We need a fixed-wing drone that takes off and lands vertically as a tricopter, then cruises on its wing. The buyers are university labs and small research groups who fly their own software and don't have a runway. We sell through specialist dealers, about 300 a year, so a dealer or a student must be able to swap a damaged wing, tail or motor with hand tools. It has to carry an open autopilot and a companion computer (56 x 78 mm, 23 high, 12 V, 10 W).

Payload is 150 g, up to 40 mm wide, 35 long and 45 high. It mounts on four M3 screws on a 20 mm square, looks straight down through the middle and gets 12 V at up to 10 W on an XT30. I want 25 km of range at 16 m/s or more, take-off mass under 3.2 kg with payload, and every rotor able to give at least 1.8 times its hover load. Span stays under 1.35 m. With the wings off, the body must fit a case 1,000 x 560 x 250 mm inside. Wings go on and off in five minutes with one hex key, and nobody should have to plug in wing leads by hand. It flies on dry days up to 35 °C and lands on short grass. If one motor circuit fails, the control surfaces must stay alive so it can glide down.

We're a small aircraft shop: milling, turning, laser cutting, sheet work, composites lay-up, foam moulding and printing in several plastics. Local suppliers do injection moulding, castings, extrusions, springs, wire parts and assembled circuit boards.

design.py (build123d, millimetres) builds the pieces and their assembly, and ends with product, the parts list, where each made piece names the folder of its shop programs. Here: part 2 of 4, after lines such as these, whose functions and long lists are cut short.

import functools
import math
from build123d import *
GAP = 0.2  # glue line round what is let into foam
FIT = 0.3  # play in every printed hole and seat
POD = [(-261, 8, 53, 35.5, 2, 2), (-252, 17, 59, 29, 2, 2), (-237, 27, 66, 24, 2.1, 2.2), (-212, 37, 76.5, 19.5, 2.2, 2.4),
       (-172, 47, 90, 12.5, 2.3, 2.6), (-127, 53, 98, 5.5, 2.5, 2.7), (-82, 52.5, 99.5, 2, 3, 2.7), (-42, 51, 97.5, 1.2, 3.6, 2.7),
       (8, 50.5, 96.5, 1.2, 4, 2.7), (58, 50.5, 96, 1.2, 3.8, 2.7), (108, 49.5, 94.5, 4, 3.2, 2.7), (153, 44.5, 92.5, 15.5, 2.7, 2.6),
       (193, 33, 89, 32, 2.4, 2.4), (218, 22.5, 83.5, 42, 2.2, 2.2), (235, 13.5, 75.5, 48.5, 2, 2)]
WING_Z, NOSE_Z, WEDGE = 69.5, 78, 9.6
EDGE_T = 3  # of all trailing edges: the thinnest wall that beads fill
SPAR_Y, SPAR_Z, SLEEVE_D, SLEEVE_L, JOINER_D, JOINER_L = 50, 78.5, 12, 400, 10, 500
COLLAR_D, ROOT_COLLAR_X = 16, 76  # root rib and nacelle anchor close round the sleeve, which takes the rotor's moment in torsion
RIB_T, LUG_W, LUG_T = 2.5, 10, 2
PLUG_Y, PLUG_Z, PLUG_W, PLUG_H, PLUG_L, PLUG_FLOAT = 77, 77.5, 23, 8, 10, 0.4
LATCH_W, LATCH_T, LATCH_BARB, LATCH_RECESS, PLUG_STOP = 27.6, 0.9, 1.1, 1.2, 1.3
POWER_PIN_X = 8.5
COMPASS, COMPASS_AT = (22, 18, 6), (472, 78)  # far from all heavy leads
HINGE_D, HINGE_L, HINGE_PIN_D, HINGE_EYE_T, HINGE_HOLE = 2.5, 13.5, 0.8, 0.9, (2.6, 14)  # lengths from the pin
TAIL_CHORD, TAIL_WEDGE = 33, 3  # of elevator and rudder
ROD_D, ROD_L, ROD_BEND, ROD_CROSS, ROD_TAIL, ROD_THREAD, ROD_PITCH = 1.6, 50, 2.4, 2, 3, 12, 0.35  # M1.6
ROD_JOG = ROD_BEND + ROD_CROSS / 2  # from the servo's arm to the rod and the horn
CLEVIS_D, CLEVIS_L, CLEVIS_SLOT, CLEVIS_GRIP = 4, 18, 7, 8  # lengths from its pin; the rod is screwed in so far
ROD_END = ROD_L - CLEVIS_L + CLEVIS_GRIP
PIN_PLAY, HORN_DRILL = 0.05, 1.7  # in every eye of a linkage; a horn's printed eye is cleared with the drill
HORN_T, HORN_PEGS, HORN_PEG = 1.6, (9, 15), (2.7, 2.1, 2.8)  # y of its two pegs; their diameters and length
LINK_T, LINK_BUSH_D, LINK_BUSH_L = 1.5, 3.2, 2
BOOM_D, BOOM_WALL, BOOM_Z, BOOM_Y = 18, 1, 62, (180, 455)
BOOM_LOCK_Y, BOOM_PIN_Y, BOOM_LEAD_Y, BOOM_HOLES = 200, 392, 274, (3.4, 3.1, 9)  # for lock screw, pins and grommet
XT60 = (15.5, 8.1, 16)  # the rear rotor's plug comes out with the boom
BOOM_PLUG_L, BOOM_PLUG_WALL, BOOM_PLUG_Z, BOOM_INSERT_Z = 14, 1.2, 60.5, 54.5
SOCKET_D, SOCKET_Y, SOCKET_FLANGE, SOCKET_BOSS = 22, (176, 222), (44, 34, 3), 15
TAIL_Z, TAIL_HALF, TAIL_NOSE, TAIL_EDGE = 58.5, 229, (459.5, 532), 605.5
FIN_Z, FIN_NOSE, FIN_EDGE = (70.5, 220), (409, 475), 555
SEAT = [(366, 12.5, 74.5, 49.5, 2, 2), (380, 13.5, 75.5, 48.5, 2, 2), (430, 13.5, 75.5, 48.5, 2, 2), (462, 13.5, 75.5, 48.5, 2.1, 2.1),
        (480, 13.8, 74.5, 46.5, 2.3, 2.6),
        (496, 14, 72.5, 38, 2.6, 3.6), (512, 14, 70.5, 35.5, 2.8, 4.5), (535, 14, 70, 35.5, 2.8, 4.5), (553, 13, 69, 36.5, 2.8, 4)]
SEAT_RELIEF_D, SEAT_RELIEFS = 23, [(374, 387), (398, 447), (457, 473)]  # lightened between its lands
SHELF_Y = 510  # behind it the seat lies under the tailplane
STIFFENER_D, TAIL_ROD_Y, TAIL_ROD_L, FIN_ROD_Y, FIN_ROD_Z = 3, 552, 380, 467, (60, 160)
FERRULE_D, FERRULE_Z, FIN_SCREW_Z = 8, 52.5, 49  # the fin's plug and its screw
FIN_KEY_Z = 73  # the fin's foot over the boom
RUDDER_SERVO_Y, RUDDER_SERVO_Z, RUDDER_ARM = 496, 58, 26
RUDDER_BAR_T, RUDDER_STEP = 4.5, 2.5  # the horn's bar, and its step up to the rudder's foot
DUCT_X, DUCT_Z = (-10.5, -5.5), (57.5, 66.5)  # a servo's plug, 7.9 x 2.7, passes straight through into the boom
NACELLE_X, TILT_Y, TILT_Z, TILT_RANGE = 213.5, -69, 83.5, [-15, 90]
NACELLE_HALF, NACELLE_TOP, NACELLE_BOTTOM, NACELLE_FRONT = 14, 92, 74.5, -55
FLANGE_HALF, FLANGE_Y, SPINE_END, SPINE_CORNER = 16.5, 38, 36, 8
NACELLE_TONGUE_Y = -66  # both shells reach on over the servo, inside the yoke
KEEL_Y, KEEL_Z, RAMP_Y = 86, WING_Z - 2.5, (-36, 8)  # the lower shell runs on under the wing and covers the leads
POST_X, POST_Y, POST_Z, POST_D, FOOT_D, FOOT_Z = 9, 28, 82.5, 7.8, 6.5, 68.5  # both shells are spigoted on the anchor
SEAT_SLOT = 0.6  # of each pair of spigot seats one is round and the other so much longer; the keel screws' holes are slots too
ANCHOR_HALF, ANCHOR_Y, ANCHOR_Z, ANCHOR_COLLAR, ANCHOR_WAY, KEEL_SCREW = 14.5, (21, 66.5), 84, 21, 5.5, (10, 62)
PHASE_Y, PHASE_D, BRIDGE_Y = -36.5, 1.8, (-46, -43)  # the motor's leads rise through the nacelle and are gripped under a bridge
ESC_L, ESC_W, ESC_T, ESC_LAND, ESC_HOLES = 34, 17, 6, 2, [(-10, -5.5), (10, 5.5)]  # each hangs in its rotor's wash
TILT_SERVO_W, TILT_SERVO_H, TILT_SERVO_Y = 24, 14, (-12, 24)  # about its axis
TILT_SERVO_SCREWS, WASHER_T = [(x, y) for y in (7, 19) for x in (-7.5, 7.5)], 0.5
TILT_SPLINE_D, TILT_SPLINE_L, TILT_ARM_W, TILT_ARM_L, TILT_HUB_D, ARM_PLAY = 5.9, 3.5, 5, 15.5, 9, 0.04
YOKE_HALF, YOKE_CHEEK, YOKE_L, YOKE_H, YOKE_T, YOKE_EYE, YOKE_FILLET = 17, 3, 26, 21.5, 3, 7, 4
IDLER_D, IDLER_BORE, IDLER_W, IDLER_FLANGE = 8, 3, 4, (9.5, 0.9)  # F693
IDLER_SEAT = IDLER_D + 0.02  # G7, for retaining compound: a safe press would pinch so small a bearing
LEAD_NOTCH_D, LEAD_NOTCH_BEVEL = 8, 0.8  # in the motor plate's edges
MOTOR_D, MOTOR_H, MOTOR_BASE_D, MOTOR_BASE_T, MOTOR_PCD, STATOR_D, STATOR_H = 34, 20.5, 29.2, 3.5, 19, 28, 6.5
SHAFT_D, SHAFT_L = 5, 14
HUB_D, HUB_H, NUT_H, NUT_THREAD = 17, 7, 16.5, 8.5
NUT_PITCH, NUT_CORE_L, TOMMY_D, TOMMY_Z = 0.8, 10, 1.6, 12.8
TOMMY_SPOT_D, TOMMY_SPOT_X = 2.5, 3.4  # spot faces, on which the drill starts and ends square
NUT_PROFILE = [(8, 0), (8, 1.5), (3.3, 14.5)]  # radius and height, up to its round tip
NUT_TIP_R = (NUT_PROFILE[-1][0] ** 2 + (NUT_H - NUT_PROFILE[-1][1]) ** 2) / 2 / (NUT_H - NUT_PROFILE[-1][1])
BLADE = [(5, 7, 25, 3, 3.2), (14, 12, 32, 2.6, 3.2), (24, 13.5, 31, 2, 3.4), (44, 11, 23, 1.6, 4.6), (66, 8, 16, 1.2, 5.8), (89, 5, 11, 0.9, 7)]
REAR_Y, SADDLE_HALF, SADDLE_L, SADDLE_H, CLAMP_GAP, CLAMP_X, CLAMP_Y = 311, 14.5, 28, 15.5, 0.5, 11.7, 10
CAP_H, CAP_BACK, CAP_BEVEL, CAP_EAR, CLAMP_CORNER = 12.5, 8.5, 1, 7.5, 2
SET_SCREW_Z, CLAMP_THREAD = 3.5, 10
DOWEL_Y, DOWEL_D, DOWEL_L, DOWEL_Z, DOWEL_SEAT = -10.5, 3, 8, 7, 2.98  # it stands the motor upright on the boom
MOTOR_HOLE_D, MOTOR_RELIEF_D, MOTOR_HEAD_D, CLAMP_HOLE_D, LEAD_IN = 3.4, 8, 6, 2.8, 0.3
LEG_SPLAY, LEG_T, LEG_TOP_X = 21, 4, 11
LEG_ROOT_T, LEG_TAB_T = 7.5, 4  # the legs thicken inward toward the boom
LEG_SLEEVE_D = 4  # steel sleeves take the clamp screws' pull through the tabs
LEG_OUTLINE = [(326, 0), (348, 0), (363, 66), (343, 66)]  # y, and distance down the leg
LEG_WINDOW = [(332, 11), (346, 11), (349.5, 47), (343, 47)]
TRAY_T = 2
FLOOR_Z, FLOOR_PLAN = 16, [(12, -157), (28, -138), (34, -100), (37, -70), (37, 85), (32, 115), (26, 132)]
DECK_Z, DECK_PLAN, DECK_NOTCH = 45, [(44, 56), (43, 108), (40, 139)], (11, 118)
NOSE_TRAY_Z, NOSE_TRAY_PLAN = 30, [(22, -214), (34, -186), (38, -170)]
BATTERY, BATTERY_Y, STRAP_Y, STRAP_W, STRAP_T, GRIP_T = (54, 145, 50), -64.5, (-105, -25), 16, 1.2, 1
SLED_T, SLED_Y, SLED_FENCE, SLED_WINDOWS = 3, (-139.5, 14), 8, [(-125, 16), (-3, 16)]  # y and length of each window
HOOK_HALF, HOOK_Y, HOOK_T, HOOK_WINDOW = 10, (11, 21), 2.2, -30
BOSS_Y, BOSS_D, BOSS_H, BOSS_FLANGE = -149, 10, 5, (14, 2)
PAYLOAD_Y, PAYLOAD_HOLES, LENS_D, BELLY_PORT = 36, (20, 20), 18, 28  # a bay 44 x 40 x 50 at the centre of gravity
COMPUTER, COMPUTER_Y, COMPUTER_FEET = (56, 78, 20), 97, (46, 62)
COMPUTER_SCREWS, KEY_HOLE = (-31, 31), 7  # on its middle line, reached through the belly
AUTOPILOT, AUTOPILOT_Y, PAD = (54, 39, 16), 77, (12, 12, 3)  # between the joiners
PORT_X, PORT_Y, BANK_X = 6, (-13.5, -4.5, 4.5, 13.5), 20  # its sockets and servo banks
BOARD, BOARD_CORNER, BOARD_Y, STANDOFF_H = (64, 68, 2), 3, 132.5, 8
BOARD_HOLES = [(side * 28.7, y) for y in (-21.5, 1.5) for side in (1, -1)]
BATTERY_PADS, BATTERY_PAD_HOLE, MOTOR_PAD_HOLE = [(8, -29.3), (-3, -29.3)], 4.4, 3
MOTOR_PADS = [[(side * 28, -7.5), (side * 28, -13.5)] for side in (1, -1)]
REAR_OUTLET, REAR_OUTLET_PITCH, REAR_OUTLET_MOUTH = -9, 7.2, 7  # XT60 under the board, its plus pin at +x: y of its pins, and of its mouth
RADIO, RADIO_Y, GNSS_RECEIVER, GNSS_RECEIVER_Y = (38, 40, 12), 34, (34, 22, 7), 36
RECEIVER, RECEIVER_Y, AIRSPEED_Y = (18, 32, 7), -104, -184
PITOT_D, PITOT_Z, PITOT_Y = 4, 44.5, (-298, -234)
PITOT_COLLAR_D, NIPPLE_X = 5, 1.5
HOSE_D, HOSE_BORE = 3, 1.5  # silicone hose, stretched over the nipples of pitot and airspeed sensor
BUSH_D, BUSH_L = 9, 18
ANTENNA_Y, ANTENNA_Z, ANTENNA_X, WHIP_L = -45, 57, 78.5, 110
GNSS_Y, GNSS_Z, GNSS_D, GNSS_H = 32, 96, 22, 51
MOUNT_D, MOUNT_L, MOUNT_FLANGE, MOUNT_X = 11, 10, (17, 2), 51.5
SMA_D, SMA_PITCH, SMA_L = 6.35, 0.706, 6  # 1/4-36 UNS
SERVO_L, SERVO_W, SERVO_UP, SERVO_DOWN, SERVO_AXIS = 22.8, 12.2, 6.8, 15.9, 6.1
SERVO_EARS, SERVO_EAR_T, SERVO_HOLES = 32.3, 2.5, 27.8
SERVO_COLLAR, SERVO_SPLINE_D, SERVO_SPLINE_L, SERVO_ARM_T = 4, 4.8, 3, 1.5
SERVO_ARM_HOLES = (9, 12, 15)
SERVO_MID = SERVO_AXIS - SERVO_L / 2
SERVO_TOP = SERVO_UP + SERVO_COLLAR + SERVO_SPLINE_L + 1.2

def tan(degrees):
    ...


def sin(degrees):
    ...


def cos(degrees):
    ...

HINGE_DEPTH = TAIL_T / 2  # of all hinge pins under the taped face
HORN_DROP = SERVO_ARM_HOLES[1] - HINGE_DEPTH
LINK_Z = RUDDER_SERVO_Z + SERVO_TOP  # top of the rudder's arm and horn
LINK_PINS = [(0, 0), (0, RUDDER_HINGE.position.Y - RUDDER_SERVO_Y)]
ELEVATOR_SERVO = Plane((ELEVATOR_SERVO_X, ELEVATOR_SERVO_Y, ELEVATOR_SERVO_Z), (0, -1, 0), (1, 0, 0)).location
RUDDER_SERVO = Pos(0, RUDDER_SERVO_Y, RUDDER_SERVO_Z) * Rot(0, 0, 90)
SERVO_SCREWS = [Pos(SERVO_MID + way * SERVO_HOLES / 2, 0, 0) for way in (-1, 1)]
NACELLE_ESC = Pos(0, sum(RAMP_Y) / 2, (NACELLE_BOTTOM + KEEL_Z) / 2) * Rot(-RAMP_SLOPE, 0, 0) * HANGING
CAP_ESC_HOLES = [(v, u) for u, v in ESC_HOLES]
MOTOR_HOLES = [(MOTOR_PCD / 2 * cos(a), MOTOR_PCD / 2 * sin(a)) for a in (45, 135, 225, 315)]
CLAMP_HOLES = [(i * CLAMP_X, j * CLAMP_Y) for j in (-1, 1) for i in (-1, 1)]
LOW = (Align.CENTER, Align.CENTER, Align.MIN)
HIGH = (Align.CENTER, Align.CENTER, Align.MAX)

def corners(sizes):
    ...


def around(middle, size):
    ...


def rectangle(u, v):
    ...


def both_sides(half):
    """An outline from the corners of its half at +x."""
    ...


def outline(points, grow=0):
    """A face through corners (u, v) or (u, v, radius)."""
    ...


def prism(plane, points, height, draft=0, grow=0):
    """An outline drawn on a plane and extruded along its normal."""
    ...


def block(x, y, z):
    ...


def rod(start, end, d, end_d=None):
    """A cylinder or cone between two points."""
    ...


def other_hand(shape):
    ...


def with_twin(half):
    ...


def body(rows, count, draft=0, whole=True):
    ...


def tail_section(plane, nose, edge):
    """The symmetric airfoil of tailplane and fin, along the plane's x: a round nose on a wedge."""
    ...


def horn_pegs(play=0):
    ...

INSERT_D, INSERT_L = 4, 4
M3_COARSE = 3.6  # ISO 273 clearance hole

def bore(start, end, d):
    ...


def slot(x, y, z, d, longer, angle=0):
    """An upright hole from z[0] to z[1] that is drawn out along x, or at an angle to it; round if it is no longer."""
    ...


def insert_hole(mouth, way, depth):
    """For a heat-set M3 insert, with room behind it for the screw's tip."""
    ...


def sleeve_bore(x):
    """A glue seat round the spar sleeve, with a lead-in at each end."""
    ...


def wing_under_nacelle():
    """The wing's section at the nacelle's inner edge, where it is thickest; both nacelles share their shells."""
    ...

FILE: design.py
@functools.cache
def nacelle():
    """Both shells as one, about the nacelle's middle plane."""
    side = [(NACELLE_FRONT, NACELLE_BOTTOM), (RAMP_Y[0], NACELLE_BOTTOM), (RAMP_Y[1], KEEL_Z), (KEEL_Y - 4, KEEL_Z), (KEEL_Y, WING_Z + 1),
            (FLANGE_Y, WING_Z + 1), (FLANGE_Y, NACELLE_TOP), (NACELLE_FRONT, NACELLE_TOP)]
    front = both_sides([(NACELLE_HALF, 60), (NACELLE_HALF, NACELLE_TOP - 1.75), (NACELLE_HALF - 1.75, NACELLE_TOP)])
    spine = prism(Plane.XY.offset(NOSE_Z), both_sides([(NACELLE_HALF, NACELLE_FRONT, 0), (NACELLE_HALF, SPINE_END, SPINE_CORNER)]), 20)
    flange = [(-1.3, 76, 0), (1.5, 71, 5), (11, KEEL_Z, 8), (FLANGE_Y, KEEL_Z, 0), (FLANGE_Y, 91.2, 0), (23, 89.3, 40), (8, 86, 20), (-1.3, 81, 5)]
    half, low, high = (TILT_SERVO_W + FIT) / 2, *around(TILT_Z, TILT_SERVO_H)
    room = [(NACELLE_TONGUE_Y, low), (RAMP_Y[0] + 1, low), (RAMP_Y[1] + 1, WING_Z + 0.2), (20, WING_Z + 0.2), (20, high), (NACELLE_TONGUE_Y, high)]
    tongue_plan = both_sides([(half, NACELLE_TONGUE_Y, 3), (half, NACELLE_FRONT, 0)])
    with BuildPart() as shell:
        add(prism(Plane.YZ.offset(-NACELLE_HALF), side, 2 * NACELLE_HALF))
        add(prism(Plane.XZ.offset(-100), front, 200), mode=Mode.INTERSECT)
        add(spine + block((-20, 20), (-100, 100), (60, NOSE_Z)), mode=Mode.INTERSECT)
        add(prism(Plane.YZ.offset(-FLANGE_HALF), flange, 2 * FLANGE_HALF))
        add(prism(Plane.XY.offset(NACELLE_BOTTOM), tongue_plan, NACELLE_TOP - NACELLE_BOTTOM))
        add([prism(Plane.YZ.offset(-half), room, 2 * half), wing_under_nacelle()], mode=Mode.SUBTRACT)
        for x, y in TILT_SERVO_SCREWS:
            bore((x, TILT_Y + y, NACELLE_BOTTOM), (x, TILT_Y + y, NACELLE_TOP), 2.8)
        way = [(*p, 1.5) for p in rectangle(around(0, 3 * PHASE_D + 2), (PHASE_Y - 5.5, PHASE_Y + 4))]  # for the motor's leads
        add(prism(Plane.XY.offset(KEEL_Z), way, 30), mode=Mode.SUBTRACT)
    return shell.part


def make_nacelle_top():
    grip = 3 * PHASE_D
    with BuildPart() as shell:
        add(nacelle())
        split(bisect_by=Plane.XY.offset(NOSE_Z + 0.5), keep=Keep.TOP)
        for way in (1, -1):  # posts that reach through the wing into its anchor
            add(rod((way * POST_X, POST_Y, POST_Z), (way * POST_X, POST_Y, NACELLE_TOP - 1), POST_D))
            insert_hole((way * POST_X, POST_Y, POST_Z), 1, 6)
        arch = both_sides([(grip / 2 + 1.6, NACELLE_TOP - 0.5, 0), (grip / 2 + 1.6, NACELLE_TOP + PHASE_D + 1.3, 1.2)])
        add(prism(Plane.XZ.offset(-BRIDGE_Y[1]), arch, BRIDGE_Y[1] - BRIDGE_Y[0]))
        add(block(around(0, grip), BRIDGE_Y, (NACELLE_TOP, NACELLE_TOP + PHASE_D)), mode=Mode.SUBTRACT)
    return shell.part


def make_nacelle_bottom():
    with BuildPart() as shell:
        add(nacelle())
        split(bisect_by=Plane.XY.offset(NOSE_Z + 0.5), keep=Keep.BOTTOM)
        for way in (1, -1):
            slot(way * POST_X, POST_Y, (FOOT_Z, 72), FOOT_D + FIT, SEAT_SLOT * (way < 0))  # seat for the anchor's foot
            bore((way * POST_X, POST_Y, 60), (way * POST_X, POST_Y, 72), M3_COARSE)
            slot(way * KEEL_SCREW[0], KEEL_SCREW[1], (60, 72), M3_COARSE, SEAT_SLOT, 90)
        for u, v in ESC_HOLES:  # bosses for the speed controller's screws
            add(NACELLE_ESC * rod((u, v, -1), (u, v, -6), 5))
            add(NACELLE_ESC * rod((u, v, 0), (u, v, -6), 1.7), mode=Mode.SUBTRACT)
        add(block(around(0, 2 * ANCHOR_WAY), (RAMP_Y[1] - 4, RAMP_Y[1] + 12), (60, 72)), mode=Mode.SUBTRACT)  # way out for its supply
    return shell.part


def make_nacelle_anchor():
    """Threaded on the spar sleeve and glued all round it; the nacelle is screwed to it before and behind the spar"""
    with BuildPart() as anchor:
        add(block(around(0, 2 * ANCHOR_HALF), ANCHOR_Y, (WING_Z + 0.3, ANCHOR_Z)))
        add(rod((-ANCHOR_COLLAR, SPAR_Y, SPAR_Z), (ANCHOR_COLLAR, SPAR_Y, SPAR_Z), COLLAR_D))
        sleeve_bore((-ANCHOR_COLLAR, ANCHOR_COLLAR))
        add(block(around(0, 2 * ANCHOR_WAY), ANCHOR_Y, (60, SPAR_Z)), mode=Mode.SUBTRACT)  # the leads pass under the sleeve
        for way in (1, -1):
            x, (u, v) = way * POST_X, (way * KEEL_SCREW[0], KEEL_SCREW[1])
            add([rod((x, POST_Y, FOOT_Z), (x, POST_Y, WING_Z + 1), FOOT_D), rod((u, v, WING_Z), (u, v, WING_Z + 1), 8)])
            bore((x, POST_Y, 60), (x, POST_Y, 90), M3_COARSE)
            slot(x, POST_Y, (POST_Z, 90), POST_D + FIT, SEAT_SLOT * (way < 0))
            insert_hole((u, v, WING_Z), 1, 6)
    return anchor.part


def make_boom_socket():
    """Trapped between the fuselage halves; a screw from below draws the boom down into it"""
    with BuildPart() as socket:
        add(rod((0, SOCKET_Y[0], BOOM_Z), (0, SOCKET_Y[1], BOOM_Z), SOCKET_D))
        add(block(around(0, SOCKET_FLANGE[0]), (BOOM_Y[0], BOOM_Y[0] + SOCKET_FLANGE[2]), around(BOOM_Z, SOCKET_FLANGE[1])))
        add(rod((0, BOOM_LOCK_Y, BOOM_Z - SOCKET_BOSS), (0, BOOM_LOCK_Y, BOOM_Z), 8))
        bore((0, BOOM_Y[0], BOOM_Z), (0, SOCKET_Y[1], BOOM_Z), BOOM_D + FIT)
        bore((0, SOCKET_Y[0], BOOM_Z), (0, SOCKET_Y[1], BOOM_Z), 15)
        add(block(around(0, XT60[0] + 0.5), (SOCKET_Y[0], BOOM_Y[0]), around(BOOM_Z, XT60[1] + 0.5)), mode=Mode.SUBTRACT)
        add(rod((0, SOCKET_Y[1] - 0.6, BOOM_Z), (0, SOCKET_Y[1], BOOM_Z), BOOM_D + FIT, BOOM_D + FIT + 1.2), mode=Mode.SUBTRACT)
        bore((0, BOOM_LOCK_Y, 40), (0, BOOM_LOCK_Y, BOOM_Z), BOOM_HOLES[0])
    return socket.part


def make_boom_plug():
    """Glued into the boom: the nut of the lock screw, with a way for the leads above it"""
    d, y = BOOM_D - 2 * BOOM_WALL - FIT, around(BOOM_LOCK_Y, BOOM_PLUG_L)
    with BuildPart() as plug:
        add(rod((0, y[0], BOOM_Z), (0, y[1], BOOM_Z), d))
        chamfer(plug.edges().filter_by(GeomType.CIRCLE), 0.4)
        add(rod((0, y[0], BOOM_Z), (0, y[1], BOOM_Z), d - 2 * BOOM_PLUG_WALL) & block((-d, d), y, (BOOM_PLUG_Z, 80)), mode=Mode.SUBTRACT)
        bore((0, BOOM_LOCK_Y, 50), (0, BOOM_LOCK_Y, BOOM_INSERT_Z), INSERT_D)
        insert_hole((0, BOOM_LOCK_Y, BOOM_INSERT_Z), 1, 7)
    return plug.part


def make_fin_ferrule():
    """Glued on the fin's stiffener. It plugs into the tail seat, so that the fin comes off the rudder servo"""
    with BuildPart() as ferrule:
        add(rod((0, 0, FERRULE_Z), (0, 0, FIN_Z[0]), FERRULE_D))
        chamfer(ferrule.edges().group_by(Axis.Z)[0], 0.5)
        bore((0, 0, FIN_ROD_Z[0]), (0, 0, FIN_Z[0]), STIFFENER_D + FIT)
        insert_hole((0, 0, FERRULE_Z), 1, 5.5)
    return ferrule.part


def servo_rooms():
    """Both tail servos go in from below with their leads, which lie in open ways"""
    length, ears, wide, depth = around(SERVO_MID, SERVO_L + 0.5), around(SERVO_MID, SERVO_EARS + 0.5), SERVO_W / 2 + 0.25, 7.6
    rudder = [block(length, (-wide, wide), (0, 25)), block(ears, (-wide, -DUCT_X[0]), (-30, SERVO_EAR_T)),
              *(place * rod((0, 0, SERVO_EAR_T), (0, 0, SERVO_EAR_T + depth), 1.7) for place in SERVO_SCREWS)]
    elevator = [block(length, (-wide, 20), (-SERVO_DOWN - 0.3, 0)), block(ears, (-wide, 20), (0, 15)),
                block((SERVO_AXIS, SERVO_AXIS + 13), (-3, 20), around(4 - SERVO_DOWN, 6)),
                *(place * rod((0, 0, 0), (0, 0, -depth), 1.7) for place in SERVO_SCREWS)]
    return [*(RUDDER_SERVO * room for room in rudder), *(ELEVATOR_SERVO * room for room in elevator)]


def make_tail_seat():
    """The white sleeve on the boom; its rear holds both tail servos and carries tailplane and fin."""
    shelf = [(y, TAIL_Z - EDGE_T / 2 - (TAIL_EDGE - y) * tan(TAIL_WEDGE)) for y in (SHELF_Y, 570)]
    with BuildPart() as seat:
        add(body(SEAT, 22))
        add(prism(Plane.YZ.offset(-20), [*shelf, (570, 90), (SHELF_Y, 90)], 40), mode=Mode.SUBTRACT)
        bore((0, SEAT[0][0], BOOM_Z), (0, BOOM_Y[1], BOOM_Z), BOOM_D + FIT)
        add(rod((0, SEAT[0][0], BOOM_Z), (0, SEAT[0][0] + 0.6, BOOM_Z), BOOM_D + FIT + 1.2, BOOM_D + FIT), mode=Mode.SUBTRACT)
        for y, top in zip(SEAT_RELIEFS, (80, FIN_KEY_Z - 1.5, FIN_Z[0] - 1.5)):
            relief = rod((0, y[0], BOOM_Z), (0, y[1], BOOM_Z), SEAT_RELIEF_D) & block((-20, 20), y, (40, top))
            add(relief - rod((0, FIN_ROD_Y, 40), (0, FIN_ROD_Y, 80), FERRULE_D + FIT + 3), mode=Mode.SUBTRACT)
        bore((-20, BOOM_PIN_Y, BOOM_Z), (20, BOOM_PIN_Y, BOOM_Z), 3 + FIT)
        for z, y in ((FIN_KEY_Z, (400, BOOM_Y[1] + 2.8)), (FIN_Z[0], (BOOM_Y[1] + 2.8, 520))):  # the fin's slot
            foot = tail_section(Plane((0, 0, z), (0, 1, 0), (0, 0, 1)), FIN_NOSE[0] - 0.2, FIN_EDGE + 3)
            add(Solid.extrude(foot, (0, 0, 10)) & block((-9, 9), y, (60, 90)), mode=Mode.SUBTRACT)
        for low, high, d in ((FERRULE_Z, 75, FERRULE_D + FIT), (40, FERRULE_Z, 3.4), (40, FIN_SCREW_Z, 6.2)):
            bore((0, FIN_ROD_Y, low), (0, FIN_ROD_Y, high), d)
        add(servo_rooms(), mode=Mode.SUBTRACT)
        add(block((-16, 0), around(RUDDER_SERVO_Y, 24), (LINK_Z - 3.2, 90)), mode=Mode.SUBTRACT)  # where the rudder arm swings
        duct = [(DUCT_X[0], BOOM_Y[1]), (0, BOOM_Y[1]), (0, BOOM_Y[1] + 3), (DUCT_X[1], FIN_ROD_Y - 4), (DUCT_X[1], 474), (-6, 474), (-6, 486),
                (DUCT_X[0], 486)]
        add(prism(Plane.XY.offset(DUCT_Z[0]), duct, DUCT_Z[1] - DUCT_Z[0]), mode=Mode.SUBTRACT)
    return seat.part


def leg_plane():
    """The left leg's middle plane: x aft, y down the leg."""
    drop = LEG_OUTLINE[2][1] * cos(LEG_SPLAY) + LEG_T / 2 * sin(LEG_SPLAY)
    return Plane((LEG_TOP_X, 0, drop), (0, 1, 0), (-cos(LEG_SPLAY), 0, -sin(LEG_SPLAY)))


def make_rear_legs():
    """Two open frames on a cradle under the boom; the clamp's rear screws hold its tabs."""
    start, end = LEG_OUTLINE[0][0], LEG_OUTLINE[1][0]
    foot, face, length = [(*p, 4 * (p[1] > 0)) for p in LEG_OUTLINE], leg_plane().offset(-LEG_T / 2), LEG_OUTLINE[2][1]
    with BuildPart() as legs:
        add(prism(face, foot, LEG_ROOT_T))
        add(prism(Plane(face.origin, face.y_dir, face.x_dir), [(0, LEG_ROOT_T), (length, LEG_T), (length, LEG_ROOT_T)], 400), mode=Mode.SUBTRACT)
        add(prism(face, [(*p, 1.2) for p in LEG_WINDOW], LEG_ROOT_T), mode=Mode.SUBTRACT)
        add(rod((0, start, BOOM_Z), (0, end, BOOM_Z), BOOM_D + 6.5) & block((0, 20), (300, 360), (40, BOOM_Z + 3)))
        add(block((CAP_BACK + GAP, SADDLE_HALF + 0.5), (REAR_Y + CLAMP_Y - 3.5, start + 4), (BOOM_Z - CAP_EAR - LEG_TAB_T, BOOM_Z - CAP_EAR)))
        bore((0, 300, BOOM_Z), (0, 360, BOOM_Z), BOOM_D + FIT)
        add(block((0, (BOOM_D + FIT) / 2), (300, 360), (BOOM_Z, 70)), mode=Mode.SUBTRACT)
        bore((CLAMP_X, REAR_Y + CLAMP_Y, 45), (CLAMP_X, REAR_Y + CLAMP_Y, 56), LEG_SLEEVE_D + GAP)
        mirror(about=Plane.YZ)
    return legs.part


def make_nose_bush():
    with BuildPart() as bush:
        Cylinder(BUSH_D / 2, BUSH_L, align=HIGH)
        Cone(6.5, 5.7, 1, align=LOW)
        Cylinder((PITOT_COLLAR_D + FIT) / 2, 3 * BUSH_L, mode=Mode.SUBTRACT)
        chamfer(bush.edges().group_by(Axis.Z)[0].sort_by(SortBy.LENGTH)[-1], 0.5)
        chamfer(bush.edges().group_by(Axis.Z)[-1].sort_by(SortBy.LENGTH)[0], 0.8)
    return bush.part


def make_antenna_mount():
    """A flanged bush through the foam, with a hexagon seat for an SMA bulkhead jack"""
    with BuildPart() as mount:
        Cylinder(MOUNT_D / 2, MOUNT_L, align=HIGH)
        with Locations((0, 0, -MOUNT_L)):
            Cylinder(MOUNT_FLANGE[0] / 2, MOUNT_FLANGE[1], align=HIGH)
        chamfer(mount.edges().group_by(Axis.Z)[-1], 0.4)
        Cylinder((SMA_D + FIT) / 2, 40, mode=Mode.SUBTRACT)
        with BuildSketch(Plane.XY.offset(-sum((MOUNT_L, MOUNT_FLANGE[1])))):
            RegularPolygon((8 + FIT) / 2, 6, major_radius=False)
        extrude(amount=MOUNT_FLANGE[1], mode=Mode.SUBTRACT)
    return mount.part


def make_control_horn():
    """Pegged and glued under a control surface; the origin lies on that face, beneath the hinge"""
    with BuildPart() as horn:
        add([block((-7, 7), (6, 22), (-1.2, 0)), *horn_pegs()])
        blade = [(6, 0), (20, 0), (20, -1.2), (1, -HORN_DROP - 2.6, 3), (-2.6, -HORN_DROP - 2.6, 2.2), (-2.6, -HORN_DROP + 1.6, 2.2)]
        add(prism(Plane.YZ.offset(-HORN_T / 2), blade, HORN_T))
        bore((-2, 0, -HORN_DROP), (2, 0, -HORN_DROP), ROD_D + PIN_PLAY)
    return horn.part


def make_rudder_horn():
    """A bar under the rudder's foot, with a plate glued to its left face; the origin lies on the hinge, level with the bar's eye."""
    face = [(HINGE_DEPTH - y * tan(TAIL_WEDGE), y) for y in (3, 17)]
    low = RUDDER_STEP - RUDDER_BAR_T
    plan = [*face, (-2, face[1][1]), (-11, 4), (-RUDDER_ARM, 2.5), (-RUDDER_ARM, -2.5), (-4.2, 1)]
    side = [(10, RUDDER_STEP), (-11, RUDDER_STEP), (-15, 0), (-RUDDER_ARM, 0), (-RUDDER_ARM, -RUDDER_BAR_T), (-13, -RUDDER_BAR_T), (-8, low), (10, low)]
    with BuildPart() as horn:
        add(prism(Plane.XY.offset(-10), plan, 20))
        add(prism(Plane.XZ.offset(-20), side, 40), mode=Mode.INTERSECT)
        add(prism(Plane.XY.offset(low), [*face, *((x + 2, y) for x, y in face[::-1])], 16))
        with Locations((-RUDDER_ARM, 0, 0)):
            Cylinder(2.8, RUDDER_BAR_T, align=HIGH)
            Hole(0.85)
    return horn.part

def make_battery_sled():
    """It lies on the floor tray, with the straps in channels under it"""
    low, half, cap = FLOOR_Z + TRAY_T, BATTERY[0] / 2, BOSS_D + 4
    top, pack = low + SLED_T, around(BATTERY_Y, BATTERY[1] + 2 * FIT)
    hook = [(HOOK_Y[0], top), (HOOK_Y[0], FLOOR_Z - GAP - HOOK_T, 1), (HOOK_Y[1], FLOOR_Z - GAP - HOOK_T), (HOOK_Y[1], FLOOR_Z - 1),
            (HOOK_Y[1] - 2, FLOOR_Z - GAP), (SLED_Y[1], FLOOR_Z - GAP), (SLED_Y[1], top)]
    with BuildPart() as sled:
        with BuildSketch(Plane.XY.offset(low)):
            add(outline(both_sides([(cap / 2, BOSS_Y, 0), (cap / 2, SLED_Y[0], 0), (half, SLED_Y[0], 3), (half, SLED_Y[1], 8)])))
            for y, length in SLED_WINDOWS:
                with Locations((0, y)):
                    RectangleRounded(BATTERY[0] - 18, length, 4, mode=Mode.SUBTRACT)
        extrude(amount=SLED_T)
        for y in ((SLED_Y[0], pack[0]), (pack[1], HOOK_Y[0])):
            add(block(around(0, BATTERY[0] - 16), y, (top, top + SLED_FENCE)))
        nose = both_sides([(HOOK_HALF, HOOK_Y[0]), (HOOK_HALF, SLED_Y[1] + 1), (HOOK_HALF - 3, HOOK_Y[1])])  # it finds the window
        add([prism(Plane.YZ.offset(-HOOK_HALF), hook, 2 * HOOK_HALF) & prism(Plane.XY, nose, top),
             rod((0, BOSS_Y, low), (0, BOSS_Y, top + BOSS_H), cap)])
        add([block((-half, half), around(y, STRAP_W + 1), (low, low + STRAP_T + GAP)) for y in STRAP_Y], mode=Mode.SUBTRACT)
        add(rod((0, BOSS_Y, low), (0, BOSS_Y, low + BOSS_H), BOSS_D + 1.4, BOSS_D + FIT), mode=Mode.SUBTRACT)
        bore((0, BOSS_Y, low), (0, BOSS_Y, top + BOSS_H), 3.4)
    return sled.part


def make_sled_boss():
    """Glued through the floor tray from below; the origin is on the tray's underside"""
    with BuildPart() as boss:
        Cylinder(BOSS_D / 2, TRAY_T + BOSS_H, align=LOW)
        chamfer(boss.edges().group_by(Axis.Z)[-1], 0.6)
        Cylinder(BOSS_FLANGE[0] / 2, BOSS_FLANGE[1], align=HIGH)
        insert_hole((0, 0, TRAY_T + BOSS_H), -1, 6.5)
    return boss.part


# ---------------------------------------------------------------- machined, bent and cut pieces


def yoke_side():
    """Side view of the yoke about the tilt axis: a round eye with tangents to the motor plate."""
    half, under = YOKE_L / 2, YOKE_H - YOKE_T
    lean = math.degrees(math.atan2(half, under) - math.asin(YOKE_EYE / math.hypot(half, under)))
    touch = (YOKE_EYE * cos(lean), -YOKE_EYE * sin(lean))
    with BuildSketch() as side:
        with BuildLine():
            Polyline(touch, (half, under), (half, YOKE_H), (-half, YOKE_H), (-half, under), (-touch[0], touch[1]))
            ThreePointArc((-touch[0], touch[1]), (0, -YOKE_EYE), touch)
        make_face()
    return side.sketch.face()


def arm_outline(grow=0):
    """The tilt servo's arm, and with grow the window that keys it in the yoke."""
    with BuildSketch() as arm:
        Circle(TILT_HUB_D / 2 + grow)
        with Locations((0, (TILT_ARM_L - TILT_ARM_W / 2) / 2)):
            SlotCenterToCenter(TILT_ARM_L - TILT_ARM_W / 2, TILT_ARM_W + 2 * grow, rotation=90)
    return arm.sketch.face()


def make_tilt_yoke():
    """The origin is on the tilt axis; the cheek at +x takes the servo's arm, the other the bearing."""
    inside = YOKE_HALF - YOKE_CHEEK
    with BuildPart() as yoke:
        extrude(Plane.YZ * yoke_side(), YOKE_HALF, both=True)
        fork = [(inside, -10), (inside, YOKE_H - YOKE_T, YOKE_FILLET)]
        add(prism(Plane.XZ.offset(-20), both_sides(fork), 40), mode=Mode.SUBTRACT)
        extrude(Plane.YZ.offset(YOKE_HALF) * arm_outline(ARM_PLAY), YOKE_CHEEK + 1, dir=(-1, 0, 0), mode=Mode.SUBTRACT)
        bore((-YOKE_HALF, 0, 0), (-inside, 0, 0), IDLER_SEAT)
        add(rod((-YOKE_HALF, 0, 0), (LEAD_IN - YOKE_HALF, 0, 0), IDLER_SEAT + 2 * LEAD_IN, IDLER_SEAT), mode=Mode.SUBTRACT)
        with Locations(*((x, y, YOKE_H) for x, y in MOTOR_HOLES)):
            Hole(MOTOR_HOLE_D / 2, YOKE_T + 1)
        with Locations((0, 0, YOKE_H)):
            Hole(MOTOR_RELIEF_D / 2, YOKE_T + 1)
        with Locations(*((0, y, YOKE_H) for y in around(0, YOKE_L))):  # the leads come up through the one that lies aft
            Hole(LEAD_NOTCH_D / 2, YOKE_T + 1)
        for y in around(0, YOKE_L):  # bevelled where the leads turn in
            under = YOKE_H - YOKE_T
            add(rod((0, y, under), (0, y, under + LEAD_NOTCH_BEVEL), LEAD_NOTCH_D + 2 * LEAD_NOTCH_BEVEL, LEAD_NOTCH_D), mode=Mode.SUBTRACT)
    return yoke.part


def clamp_plan():
    return [(*p, CLAMP_CORNER) for p in rectangle(around(0, 2 * SADDLE_HALF), around(0, SADDLE_L))]


def make_motor_saddle():
    """Upper half of the rear motor's clamp; the origin is on the boom's axis."""
    with BuildPart() as saddle:
        add(prism(Plane.XY.offset(CLAMP_GAP), clamp_plan(), SADDLE_H - CLAMP_GAP))
        bore((0, -20, 0), (0, 20, 0), BOOM_D)
        for x, y in MOTOR_HOLES:
            bore((x, y, 0), (x, y, SADDLE_H), MOTOR_HOLE_D)
            bore((x, y, 0), (x, y, SADDLE_H - YOKE_T), MOTOR_HEAD_D)
        bore((0, 0, 0), (0, 0, SADDLE_H), MOTOR_RELIEF_D)
        bore((0, DOWEL_Y, 0), (0, DOWEL_Y, SADDLE_H), DOWEL_SEAT)
        for x, y in CLAMP_HOLES:  # M2.5
            bore((x, y, 0), (x, y, CLAMP_THREAD), 2.5)
            bore((x, y, 0), (x, y, CLAMP_THREAD + 2), 2.05)
        bore((-SADDLE_HALF, 0, SET_SCREW_Z), (-6, 0, SET_SCREW_Z), 3)  # M3
    return saddle.part


def make_clamp_cap():
    with BuildPart() as cap:
        add(prism(Plane.XY.offset(-CAP_EAR), clamp_plan(), CAP_EAR - CLAMP_GAP))
        add(block(around(0, 2 * CAP_BACK), around(0, SADDLE_L), (-CAP_H, -CAP_EAR)))
        chamfer(cap.edges().group_by(Axis.Z)[0].filter_by(Axis.Y), CAP_BEVEL)
        bore((0, -20, 0), (0, 20, 0), BOOM_D)
        for x, y in CLAMP_HOLES:
            bore((x, y, 0), (x, y, -CAP_EAR), CLAMP_HOLE_D)
        for x, y in CAP_ESC_HOLES:  # M2.5; the cap and the boom spread the speed controller's heat
            bore((x, y, 0), (x, y, -CAP_H), 2.5)
    return cap.part


def make_propeller_nut_ccw():
    with BuildPart() as nut:
        with BuildSketch(Plane.XZ):
            with BuildLine():
                Polyline((0, NUT_H), (0, 0), *NUT_PROFILE)
                RadiusArc(NUT_PROFILE[-1], (0, NUT_H), -NUT_TIP_R)
            make_face()
        revolve(axis=Axis.Z)
        bore((0, 0, 0), (0, 0, NUT_THREAD), SHAFT_D)  # M5
        bore((0, 0, 0), (0, 0, NUT_CORE_L), SHAFT_D - NUT_PITCH)
        bore((-8, 0, TOMMY_Z), (8, 0, TOMMY_Z), TOMMY_D)  # for the bar that tightens it
        for way in (1, -1):
            bore((way * TOMMY_SPOT_X, 0, TOMMY_Z), (way * 8, 0, TOMMY_Z), TOMMY_SPOT_D)
    return nut.part


def make_propeller_nut_cw():
    """The same cone with a left-hand thread, so that the clockwise rotor tightens it too."""
    return make_propeller_nut_ccw()


def make_boom():
    with BuildPart() as boom:
        add(rod((0, BOOM_Y[0], 0), (0, BOOM_Y[1], 0), BOOM_D))
        bore((0, BOOM_Y[0], 0), (0, BOOM_Y[1], 0), BOOM_D - 2 * BOOM_WALL)
        bore((0, BOOM_LOCK_Y, -12), (0, BOOM_LOCK_Y, 0), BOOM_HOLES[0])
        bore((-12, BOOM_PIN_Y, 0), (12, BOOM_PIN_Y, 0), BOOM_HOLES[1])
        bore((0, REAR_Y + DOWEL_Y, 0), (0, REAR_Y + DOWEL_Y, 12), BOOM_HOLES[1])
        bore((0, BOOM_LEAD_Y, -12), (0, BOOM_LEAD_Y, 0), BOOM_HOLES[2])
    return boom.part


def make_pushrod():
    """A Z bend whose cross leg lies along x at y = 0, and a thread for the clevis"""
    tail = ROD_BEND + ROD_TAIL
    with BuildPart() as pushrod:
        with BuildLine() as path:
            FilletPolyline((-ROD_JOG, -tail), (-ROD_JOG, 0), (ROD_JOG, 0), (ROD_JOG, ROD_END), radius=ROD_BEND)
        with BuildSketch(Plane((-ROD_JOG, -tail, 0), z_dir=(0, 1, 0))):
            Circle(ROD_D / 2)
        sweep(path=path.line)
    return pushrod.part


def link_blank():
    end = LINK_PINS[1][1]
    return prism(Plane.XY, [(-5.5, -3, 1.5), (3.2, -3, 1.5), (7, end - 3, 1.5), (2.6, end + 3, 1.5), (-6.3, end + 3, 1.5)], LINK_T)


def make_rudder_link():
    """The black plate from the servo's arm to the horn, with two reamed eyes; the origin is at the arm's pin."""
    with BuildPart() as link:
        add(link_blank())
        with Locations(*((x, y, LINK_T) for x, y in LINK_PINS)):
            Hole((LINK_BUSH_D + PIN_PLAY) / 2)
    return link.part


def tray(plan, windows, holes):
    """Plywood. windows: y, width, length, radius; holes: x, y, diameter."""
    with BuildPart() as plate:
        with BuildSketch():
            add(outline(both_sides(plan)))
            for y, *sizes in windows:
                with Locations((0, y)):
                    RectangleRounded(*sizes, mode=Mode.SUBTRACT)
            for x, y, d in holes:
                with Locations((x, y)):
                    Circle(d / 2, mode=Mode.SUBTRACT)
        extrude(amount=TRAY_T)
    return plate.part


def make_floor_tray():
    hook = (HOOK_WINDOW, SLED_Y[1] + FIT)
    windows = [(COMPUTER_Y, 32, 44, 4), (-85, 36, 60, 4), (sum(hook) / 2, 2 * HOOK_HALF + FIT, hook[1] - hook[0], 0.5)]
    holes = [(0, BOSS_Y, BOSS_D + GAP), (0, PAYLOAD_Y, LENS_D), *((x, PAYLOAD_Y + y, 3.4) for x, y in corners(PAYLOAD_HOLES))]
    return tray(FLOOR_PLAN, windows, [*holes, *((0, COMPUTER_Y + y, 3.4) for y in COMPUTER_SCREWS)])


def make_avionics_tray():
    plan = [*DECK_PLAN, (DECK_NOTCH[0], DECK_PLAN[-1][1]), DECK_NOTCH]
    return tray(plan, [(AUTOPILOT_Y, 20, 26, 4)], [(x, BOARD_Y + y, 2.8) for x, y in BOARD_HOLES])


def make_nose_tray():
    return tray(NOSE_TRAY_PLAN, [], [])


def make_power_board():
    with BuildPart() as board:
        with BuildSketch():
            RectangleRounded(*BOARD[:2], BOARD_CORNER)
            with Locations(*BOARD_HOLES):
                Circle(1.35, mode=Mode.SUBTRACT)
            with Locations(*BATTERY_PADS):
                Circle(BATTERY_PAD_HOLE / 2, mode=Mode.SUBTRACT)
            with Locations(*(pad for pair in MOTOR_PADS for pad in pair)):
                Circle(MOTOR_PAD_HOLE / 2, mode=Mode.SUBTRACT)
            with Locations(*((x, REAR_OUTLET) for x in around(0, REAR_OUTLET_PITCH))):
                Circle(1.35, mode=Mode.SUBTRACT)
        extrude(amount=BOARD[2])
    return board.part


# ---------------------------------------------------------------- bought units and standard parts


def tube(d, bore_d, length):
    with BuildPart() as piece:
        Cylinder(d / 2, length, align=LOW)
        if bore_d:
            Cylinder(bore_d / 2, length, align=LOW, mode=Mode.SUBTRACT)
    return piece.part


def screw(d, length, head, height, key, crown):
    """The head bears on z = 0 and the shank points down; crown: the head's diameter at its top."""
    with BuildPart() as bolt:
        Cylinder(d / 2, length, align=HIGH)
        chamfer(bolt.edges().group_by(Axis.Z)[0], 0.12 * d)
        Cylinder(head / 2, height, align=LOW)
        chamfer(bolt.edges().group_by(Axis.Z)[-1], min((head - crown) / 2, 0.8 * height))
        with BuildSketch(Plane.XY.offset(height)):
            RegularPolygon(key / 2, 6, major_radius=False)
        extrude(amount=-0.6 * height, mode=Mode.SUBTRACT)
    return bolt.part


def cap_screw(d, length):
    head, key = {2.5: (4.5, 2), 3: (5.5, 2.5)}[d]
    return screw(d, length, head, d, key, head - 0.5)


def button_screw(d, length):
    head, height, key = {2: (4, 1.6, 1.3), 2.2: (4.2, 1.8, 1.3), 2.5: (4.7, 1.4, 1.5), 3: (5.7, 1.65, 2)}[d]
    return screw(d, length, head, height, key, head * 0.55)


def make_grommet():
    """As it sits in the boom, whose axis is y: its two flanges, 12 across and 1.8 thick, follow the wall."""
    def wall(outside, thick):
        return rod((0, -10, 0), (0, 10, 0), outside) - rod((0, -10, 0), (0, 10, 0), outside - 2 * thick)

    with BuildPart() as grommet:
        add(wall(BOOM_D + 3.6, BOOM_WALL + 3.6) & rod((0, 0, 3.5), (0, 0, BOOM_D), 12))
        add(wall(BOOM_D, BOOM_WALL) - rod((0, 0, 0), (0, 0, BOOM_D), BOOM_HOLES[2]), mode=Mode.SUBTRACT)
        bore((0, 0, 0), (0, 0, BOOM_D), 6)
    return grommet.part


def make_set_screw():
    with BuildPart() as grub:
        Cylinder(1.5, 6, align=HIGH)
        chamfer(grub.edges().group_by(Axis.Z)[0], 0.5)
        with BuildSketch():
            RegularPolygon(0.75, 6, major_radius=False)
        extrude(amount=-2, mode=Mode.SUBTRACT)
    return grub.part


def make_thumb_screw():
    """Knurled, M3 x 8, with a collar; it bears on z = 0."""
    with BuildPart() as thumb:
        with Locations((0, 0, 5)):
            Cylinder(6, 2.5, align=LOW)
        chamfer(thumb.edges(), 0.3)
        with PolarLocations(6, 34):
            Box(0.6, 0.6, 8, rotation=(0, 0, 45), align=LOW, mode=Mode.SUBTRACT)
        Cylinder(3, 5, align=LOW)
        Cylinder(1.5, 8, align=HIGH)
        chamfer(thumb.edges().group_by(Axis.Z)[0], 0.3)
    return thumb.part


def make_dowel():
    with BuildPart() as dowel:
        Cylinder(DOWEL_D / 2, DOWEL_L, align=LOW)
        chamfer(dowel.edges().filter_by(GeomType.CIRCLE), LEAD_IN)
    return dowel.part


def hinge_leg(way):
    """One leg of a hinge point, from its knuckle along y; the pin lies along x."""
    with BuildPart() as leg:
        add([rod((0, 0, 0), (0, way * (HINGE_L - 2), 0), HINGE_D), rod((0, way * (HINGE_L - 2), 0), (0, way * HINGE_L, 0), HINGE_D, 1)])
        Sphere(HINGE_D / 2)
    return leg.part


def make_hinge_fork():
    with BuildPart() as fork:
        add(hinge_leg(-1))
        Box(HINGE_EYE_T + 0.1, HINGE_D + 1.2, HINGE_D, mode=Mode.SUBTRACT)
        add(rod((-0.7, 0, 0), (0.7, 0, 0), HINGE_PIN_D))
    return fork.part


def make_hinge_eye():
    with BuildPart() as eye:
        add(hinge_leg(1))
        with Locations(*((x, 0, 0) for x in around(0, HINGE_EYE_T + 1))):
            Box(1, HINGE_D + 1.2, HINGE_D, mode=Mode.SUBTRACT)
        bore((-1, 0, 0), (1, 0, 0), HINGE_PIN_D + 0.04)
    return eye.part


def make_clevis():
    """Its pin lies along x at the origin and snaps through the horn; the rod is screwed in from -y."""
    wide = HORN_T + FIT
    with BuildPart() as clevis:
        add(rod((0, -CLEVIS_L, 0), (0, -CLEVIS_SLOT, 0), CLEVIS_D))
        add(prism(Plane.YZ.offset(-wide / 2 - 1), [(-CLEVIS_SLOT - 2, -2), (2.2, -2, 1.9), (2.2, 2, 1.9), (-CLEVIS_SLOT - 2, 2)], wide + 2))
        add(block(around(0, wide), (-CLEVIS_SLOT, 3), (-3, 3)), mode=Mode.SUBTRACT)
        add(rod((-wide / 2, 0, 0), (wide / 2, 0, 0), ROD_D))
        bore((0, -CLEVIS_L, 0), (0, -CLEVIS_SLOT, 0), ROD_D)
    return clevis.part


def make_insert():
    with BuildPart() as insert:
        Cylinder(INSERT_D / 2, INSERT_L, align=HIGH)
        Hole(1.5)
    return insert.part


def make_standoff():
    with BuildPart() as standoff:
        with BuildSketch():
            RegularPolygon(2.5, 6, major_radius=False)
            Circle(1.25, mode=Mode.SUBTRACT)
        extrude(amount=STANDOFF_H)
    return standoff.part


def make_motor_base():
    with BuildPart() as base:
        with BuildSketch():
            Circle(MOTOR_BASE_D / 2)
            with PolarLocations(MOTOR_BASE_D / 2, 4):
                Circle(MOTOR_BASE_D * 0.17, mode=Mode.SUBTRACT)  # open between the four arms
            with Locations(*MOTOR_HOLES):
                Circle(1.5, mode=Mode.SUBTRACT)
        extrude(amount=MOTOR_BASE_T)
        Cylinder(STATOR_D * 0.2, MOTOR_H - 3, align=LOW)  # bearing tube that carries the stator
        Hole(2.9)
    return base.part


def make_motor_stator():
    with BuildPart() as stator:
        with Locations((0, 0, (MOTOR_BASE_T + MOTOR_H - 2.6) / 2)):
            Cylinder(STATOR_D / 2, STATOR_H)
            Cylinder(STATOR_D / 2 - 1, MOTOR_H - 3.4 - MOTOR_BASE_T)  # the coils stand out above and below
            Cylinder(STATOR_D * 0.2, MOTOR_H, mode=Mode.SUBTRACT)
            with PolarLocations(STATOR_D * 0.42, 12):
                Box(STATOR_D * 0.3, 1.1, MOTOR_H, mode=Mode.SUBTRACT)
    return stator.part


def make_motor_bell():
    with BuildPart() as bell:
        with Locations((0, 0, MOTOR_BASE_T - 1)):
            Cylinder(MOTOR_D / 2, MOTOR_H - MOTOR_BASE_T, align=LOW)
        chamfer(bell.edges().group_by(Axis.Z)[-1], 2.2)
        Cylinder(STATOR_D / 2 + 0.25, MOTOR_H - 2.5, align=LOW, mode=Mode.SUBTRACT)
        Cylinder(MOTOR_BASE_D / 2 + 0.5, MOTOR_BASE_T + 0.5, align=LOW, mode=Mode.SUBTRACT)
        with BuildSketch(Plane.XY.offset(MOTOR_H)):
            with PolarLocations(11.6, 5, 10):
                add(outline([(-3.8, -3, 1), (3.6, -7, 1.5), (3.6, 7, 1.5), (-3.8, 3, 1)]))  # air windows between five spokes
        extrude(amount=-3.6, mode=Mode.SUBTRACT)
        add([rod((0, 0, MOTOR_H - 2.5), (0, 0, MOTOR_H), 13), rod((0, 0, 0.5), (0, 0, MOTOR_H), 5.6), rod((0, 0, MOTOR_H), (0, 0, MOTOR_H + SHAFT_L), SHAFT_D)])
        chamfer(bell.edges().group_by(Axis.Z)[-1], 0.5)
    return bell.part


@functools.cache
def make_propeller_ccw():
    """7 x 4 inches, three blades; one points aft."""
    sections = []
    for r, chord, pitch, thick, z in BLADE:
        plane, nose, edge = Plane((0, r, z), (-cos(pitch), 0, sin(pitch)), (0, 1, 0)), (chord / 2, 0), (-chord / 2, 0)
        sides = [(nose, (chord / 2, way * thick), (-chord / 4, way * thick), edge) for way in (0.9, -0.45)]
        sections.append(Face(Wire([Edge.make_bezier(*(plane.from_local_coords((*p, 0)) for p in side)) for side in (sides[0], sides[1][::-1])])))
    with BuildPart() as blade:
        loft(sections)
    with BuildPart() as propeller:
        Cylinder(HUB_D / 2, HUB_H, align=LOW)
        with PolarLocations(0, 3):
            add(blade.part)
        Hole(SHAFT_D / 2 + 0.02)
    return propeller.part


def make_propeller_cw():
    return other_hand(make_propeller_ccw())


def make_tilt_servo_case():
    """The origin is on its axis; the output is at +x, and the tapped idler boss at -x."""
    half, high = TILT_SERVO_W / 2, TILT_SERVO_H / 2
    with BuildPart() as case:
        add(block((-half, half), TILT_SERVO_Y, (-high, high)))
        chamfer(case.edges().group_by(Axis.Y)[0], 2)
        bore((half - 3, 0, 0), (half, 0, 0), TILT_SPLINE_D + 0.1)
        bore((half - 3, 0, 0), (half - 1.9, 0, 0), 8.1)
        bore((-half, 0, 0), (-half + 8, 0, 0), 3)
        for x, y in TILT_SERVO_SCREWS:
            bore((x, y, -high), (x, y, high), 2.5)
    return case.part


def make_tilt_servo_output():
    half = TILT_SERVO_W / 2
    with BuildPart() as output:
        add(rod((half - 3, 0, 0), (half + TILT_SPLINE_L, 0, 0), TILT_SPLINE_D))  # 25 teeth
        add(rod((half - 3, 0, 0), (half - 2, 0, 0), 8))  # the collar that keeps it in its case
        bore((half - 2.5, 0, 0), (half + TILT_SPLINE_L, 0, 0), 2.5)
    return output.part


def make_tilt_servo_arm():
    inside, half = YOKE_HALF - YOKE_CHEEK, TILT_SERVO_W / 2
    with BuildPart() as arm:
        extrude(Plane.YZ.offset(inside) * arm_outline(), YOKE_CHEEK - 0.4, dir=(1, 0, 0))
        add(rod((half + 0.3, 0, 0), (inside, 0, 0), TILT_HUB_D))
        bore((half, 0, 0), (half + TILT_SPLINE_L, 0, 0), TILT_SPLINE_D)
        bore((half, 0, 0), (YOKE_HALF, 0, 0), 2.7)
    return arm.part


def make_idler_outer_ring():
    """Its flange lies on z = 0, above."""
    with BuildPart() as ring:
        Cylinder(IDLER_D / 2, IDLER_W - IDLER_FLANGE[1], align=HIGH)
        Cylinder(IDLER_FLANGE[0] / 2, IDLER_FLANGE[1], align=LOW)
        Hole(2.35)
        for z, way in ((IDLER_FLANGE[1], -1), (IDLER_FLANGE[1] - IDLER_W, 1)):  # the shields lie below the rings' faces
            bore((0, 0, z), (0, 0, z + way * 0.3), 6.8)
    return ring.part


def make_idler_inner_ring():
    with BuildPart() as ring:
        add(rod((0, 0, IDLER_FLANGE[1] - IDLER_W), (0, 0, IDLER_FLANGE[1]), 4.6))
        Hole(IDLER_BORE / 2)
    return ring.part


def make_servo_case():
    """The ears' underside lies on z = 0 and the output on the z axis."""
    with BuildPart() as case:
        add(block(around(SERVO_MID, SERVO_L), around(0, SERVO_W), (-SERVO_DOWN, SERVO_UP)))
        add(block(around(SERVO_MID, SERVO_EARS), around(0, SERVO_W), (0, SERVO_EAR_T)))
        fillet(case.edges().filter_by(Axis.Z), 0.6)
        with Locations(*SERVO_SCREWS):
            Hole(1.15)
        add([rod((x, 0, SERVO_UP), (x, 0, SERVO_UP + SERVO_COLLAR), d) for x, d in ((0, 11.6), (-6.6, 5.6))])
        with Locations((0, 0, SERVO_UP + SERVO_COLLAR)):
            Hole(SERVO_SPLINE_D / 2 + 0.05, 2)
    return case.part


def make_servo_output():
    with BuildPart() as output:
        add(rod((0, 0, SERVO_UP + SERVO_COLLAR - 2), (0, 0, SERVO_UP + SERVO_COLLAR + SERVO_SPLINE_L), SERVO_SPLINE_D))  # 21 teeth
    return output.part


def servo_arm(holes, hole_d, thick):
    """It points to +y; its screw is drawn with it."""
    low = SERVO_UP + SERVO_COLLAR + 0.5
    with BuildPart() as arm:
        add(rod((0, 0, low), (0, 0, SERVO_TOP), SERVO_SPLINE_D + 2.4))
        add(prism(Plane.XY.offset(SERVO_TOP - thick), both_sides([(2.8, 0, 0), (2.1, holes[-1] + 2.2, 1.9)]), thick))
        bore((0, 0, low), (0, 0, SERVO_UP + SERVO_COLLAR + SERVO_SPLINE_L), SERVO_SPLINE_D)
        add(rod((0, 0, SERVO_TOP), (0, 0, SERVO_TOP + 1), 3.6))
        with Locations(*((0, y, SERVO_TOP) for y in holes)):
            Hole(hole_d / 2)
    return arm.part


def make_servo_arm():
    return servo_arm(SERVO_ARM_HOLES, ROD_D + PIN_PLAY, SERVO_ARM_T)


def make_long_servo_arm():
    return servo_arm([RUDDER_ARM], 2, 2.5)


def case(sizes, radius, ports=()):
    """An electronic unit that stands on z = 0, with its sockets: x, y, z of each mouth, and its three sizes."""
    with BuildPart() as unit:
        Box(*sizes, align=LOW)
        fillet(unit.edges().filter_by(Axis.Z), radius)
        chamfer(unit.edges().group_by(Axis.Z)[-1], 0.6)
        for *at, a, b, c in ports:
            with Locations(tuple(at)):
                Box(a, b, c, mode=Mode.SUBTRACT)
    return unit.part


def make_autopilot():
    """Eight sockets and two banks of eight servo outputs on top, and the card slot in front."""
    top = AUTOPILOT[2]
    ports = [(side * PORT_X, y, top, 9, 4, 6) for side in (1, -1) for y in PORT_Y]
    return case(AUTOPILOT, 3, [*ports, *((side * BANK_X, 0, top, 8.5, 21, 8) for side in (1, -1)), (0, -AUTOPILOT[1] / 2, 5, 12, 4, 1.5)])


def make_computer():
    with BuildPart() as computer:
        with Locations((0, 0, 3)):
            add(case(COMPUTER, 3, [(x, COMPUTER[1] / 2, 6, 13, 8, 6) for x in (-17, 0, 17)] + [(x, 0, COMPUTER[2], 2.5, 90, 12) for x in range(-20, 21, 5)]))
        add([rod((x, y, 0), (x, y, 3), 6) for x, y in corners(COMPUTER_FEET)])
        for y in COMPUTER_SCREWS:
            add(rod((0, y, 0), (0, y, 3), 8))
            bore((0, y, 0), (0, y, 5.5), 3)
    return computer.part


def make_radio():
    return case(RADIO, 2, [(x, RADIO[1] / 2, 6, 4, 5, 4) for x in (-14, 14)] + [(4, -RADIO[1] / 2, 8, 12, 6, 4)])


def make_airspeed_sensor():
    with BuildPart() as sensor:
        add(case((22, 16, 9), 1.5, [(-11, 2, 4, 6, 8, 4)]))
        add([rod((x, -8, 6), (x, -12, 6), 2.2) for x in (-2.5, 2.5)])
    return sensor.part


def make_gnss_receiver():
    return case(GNSS_RECEIVER, 2, [(0, GNSS_RECEIVER[1] / 2, 3.5, 10, 6, 4), (-8, -GNSS_RECEIVER[1] / 2, 3.5, 3, 4, 3)])


def make_control_receiver():
    return case(RECEIVER, 2, [(0, RECEIVER[1] / 2, 3.5, 8, 6, 4)])


def make_compass():
    return case(COMPASS, 2, [(-COMPASS[0] / 2, 0, 3.2, 6, 7, 3.4)])


def make_speed_controller():
    with BuildPart() as controller:
        add(case((ESC_L, ESC_W, ESC_T), 1.5, [(0, y, ESC_T, 24, 1.2, 2.4) for y in (-5, -2.5, 0, 2.5, 5)]))
        with Locations(*((u, v, ESC_T) for u, v in ESC_HOLES)):
            CounterBoreHole(1.35, 2.6, ESC_T - ESC_LAND)
    return controller.part


def make_battery():
    with BuildPart() as pack:
        Box(*BATTERY, align=LOW)
        fillet(pack.edges(), 3)
    return pack.part


def make_strap():
    """A closed loop round battery, pad and sled; the origin is on the roof of the sled's channel."""
    high = SLED_T - STRAP_T - GAP + GRIP_T + BATTERY[2]
    inner = [(*p, r) for p, r in zip(rectangle(around(0, BATTERY[0]), (0, high)), (0.1, 0.1, 3, 3))]
    with BuildPart() as strap:
        add(prism(Plane.XZ.offset(-STRAP_W / 2), inner, STRAP_W, grow=STRAP_T))
        add(prism(Plane.XZ.offset(-STRAP_W / 2), inner, STRAP_W), mode=Mode.SUBTRACT)
    return strap.part


def connector(sizes, pins, male):
    """A keyed body behind z = 0; pins: x, y, diameter and length of each contact. Pins are pointed, and sockets have funnels."""
    wide, high, length = sizes[0] / 2, sizes[1] / 2, sizes[2]
    with BuildPart() as plug:
        add(prism(Plane.XY.offset(-length), [(-wide, -high), (wide, -high), (wide, high - 1.5), (wide - 1.5, high), (-wide, high)], length))
        for x, y, d, reach in pins:
            if male:
                add([rod((x, y, 0), (x, y, reach - d / 3), d), rod((x, y, reach - d / 3), (x, y, reach), d, 0.6 * d)])
            else:
                add([rod((x, y, 0), (x, y, -reach - 0.5), d), rod((x, y, 0), (x, y, -d / 3), 1.5 * d, d)], mode=Mode.SUBTRACT)
    return plug.part


# The power pins meet 2 before the signal pins, and centre both halves
WING_PINS = [*((side * POWER_PIN_X, 0, 3.5, 7) for side in (1, -1)), *((x, y, 1, 5) for x in (-4, -2, 0, 2, 4) for y in (-1.2, 1.2))]
AS150_PINS, XT30_PINS = [(-6, 0, 7, 12), (6, 0, 7, 12)], [(-2.5, 0, 2, 6), (2.5, 0, 2, 6)]


def wing_connector(male):
    """Pushed into its window from behind, up to its stop; a latch arm at each side springs out in front."""
    edge, catch = LATCH_W / 2, 0.1 - LATCH_RECESS
    latch = [(PLUG_W / 2, -PLUG_L), (edge, -PLUG_L), (edge, catch), (edge + LATCH_BARB, catch), (edge, 0), (edge - LATCH_T, 0), (edge - LATCH_T, 1.5 - PLUG_L),
             (PLUG_W / 2, 1.5 - PLUG_L)]
    with BuildPart() as half:
        add(block(around(0, PLUG_W - 4), around(0, PLUG_H + 2 * PLUG_STOP), (-RIB_T - 1.2, -RIB_T)) - block((-20, 20), around(0, PLUG_H - 1), (-20, 0)))
        add(connector((PLUG_W, PLUG_H, PLUG_L), WING_PINS, male))
        add(with_twin(prism(Plane.XZ.offset(-2), latch, 4)))
    return half.part


def make_sma_jack():
    """Bulkhead jack for an antenna mount, in that piece's coordinates."""
    with BuildPart() as jack:
        with BuildSketch(Plane.XY.offset(-MOUNT_L)):
            RegularPolygon(4, 6, major_radius=False)
        extrude(amount=-3)
        add([rod((0, 0, -MOUNT_L), (0, 0, SMA_L), SMA_D), rod((0, 0, -MOUNT_L - 3), (0, 0, -MOUNT_L - 5), 3.5)])
    return jack.part


def make_radio_antenna():
    """A dipole on a right-angle knuckle: its plug stands on z = 0 and the whip points to +x."""
    knuckle = ANTENNA_X - MOUNT_X
    with BuildPart() as antenna:
        Cylinder(5.2, knuckle - 10, align=LOW)
        chamfer(antenna.edges(), 0.5)
        add(rod((0, 0, knuckle - 10), (0, 0, knuckle - 3), 8.6))
        add(prism(Plane.XZ.offset(-3), [(-4, knuckle - 8), (4, knuckle - 8), (4, knuckle + 4), (-5, knuckle + 4, 3)], 6))
        add([rod((-2, 0, knuckle), (12, 0, knuckle), 10.6), rod((12, 0, knuckle), (WHIP_L, 0, knuckle), 10.6, 8.4)])
        bore((0, 0, 0), (0, 0, SMA_L + 1), SMA_D)
    return antenna.part


def make_gnss_antenna():
    with BuildPart() as antenna:
        Cylinder(GNSS_D / 2, GNSS_H, align=LOW)
        fillet(antenna.edges().group_by(Axis.Z)[-1], 2)
        add([rod((0, 0, 0), (0, 0, 11), GNSS_D + 1.4), rod((0, 0, 11), (0, 0, 13), GNSS_D + 1.4, GNSS_D)])
        bore((0, 0, 0), (0, 0, SMA_L + 1), SMA_D)
    return antenna.part


def make_pitot():
    """Its tip is at the origin and it runs along +y to two hose nipples."""
    length = PITOT_Y[1] - PITOT_Y[0]
    with BuildPart() as pitot:
        add([rod((0, 0, 0), (0, 3, 0), 2.2, 5), rod((0, 3, 0), (0, 9, 0), 5), rod((0, 9, 0), (0, length, 0), PITOT_D)])
        add(rod((0, POD[0][0] - PITOT_Y[0], 0), (0, length, 0), PITOT_COLLAR_D))
        add([rod((x, length, 0), (x, length + 6, 0), HOSE_BORE + 0.3) for x in (-NIPPLE_X, NIPPLE_X)])
        bore((0, 0, 0), (0, 8, 0), 1.2)
    return pitot.part


if __name__ == "__main__":
    SIDES = (1, -1)  # left, right
    UPSIDE_DOWN = Rot(0, 180, 0)
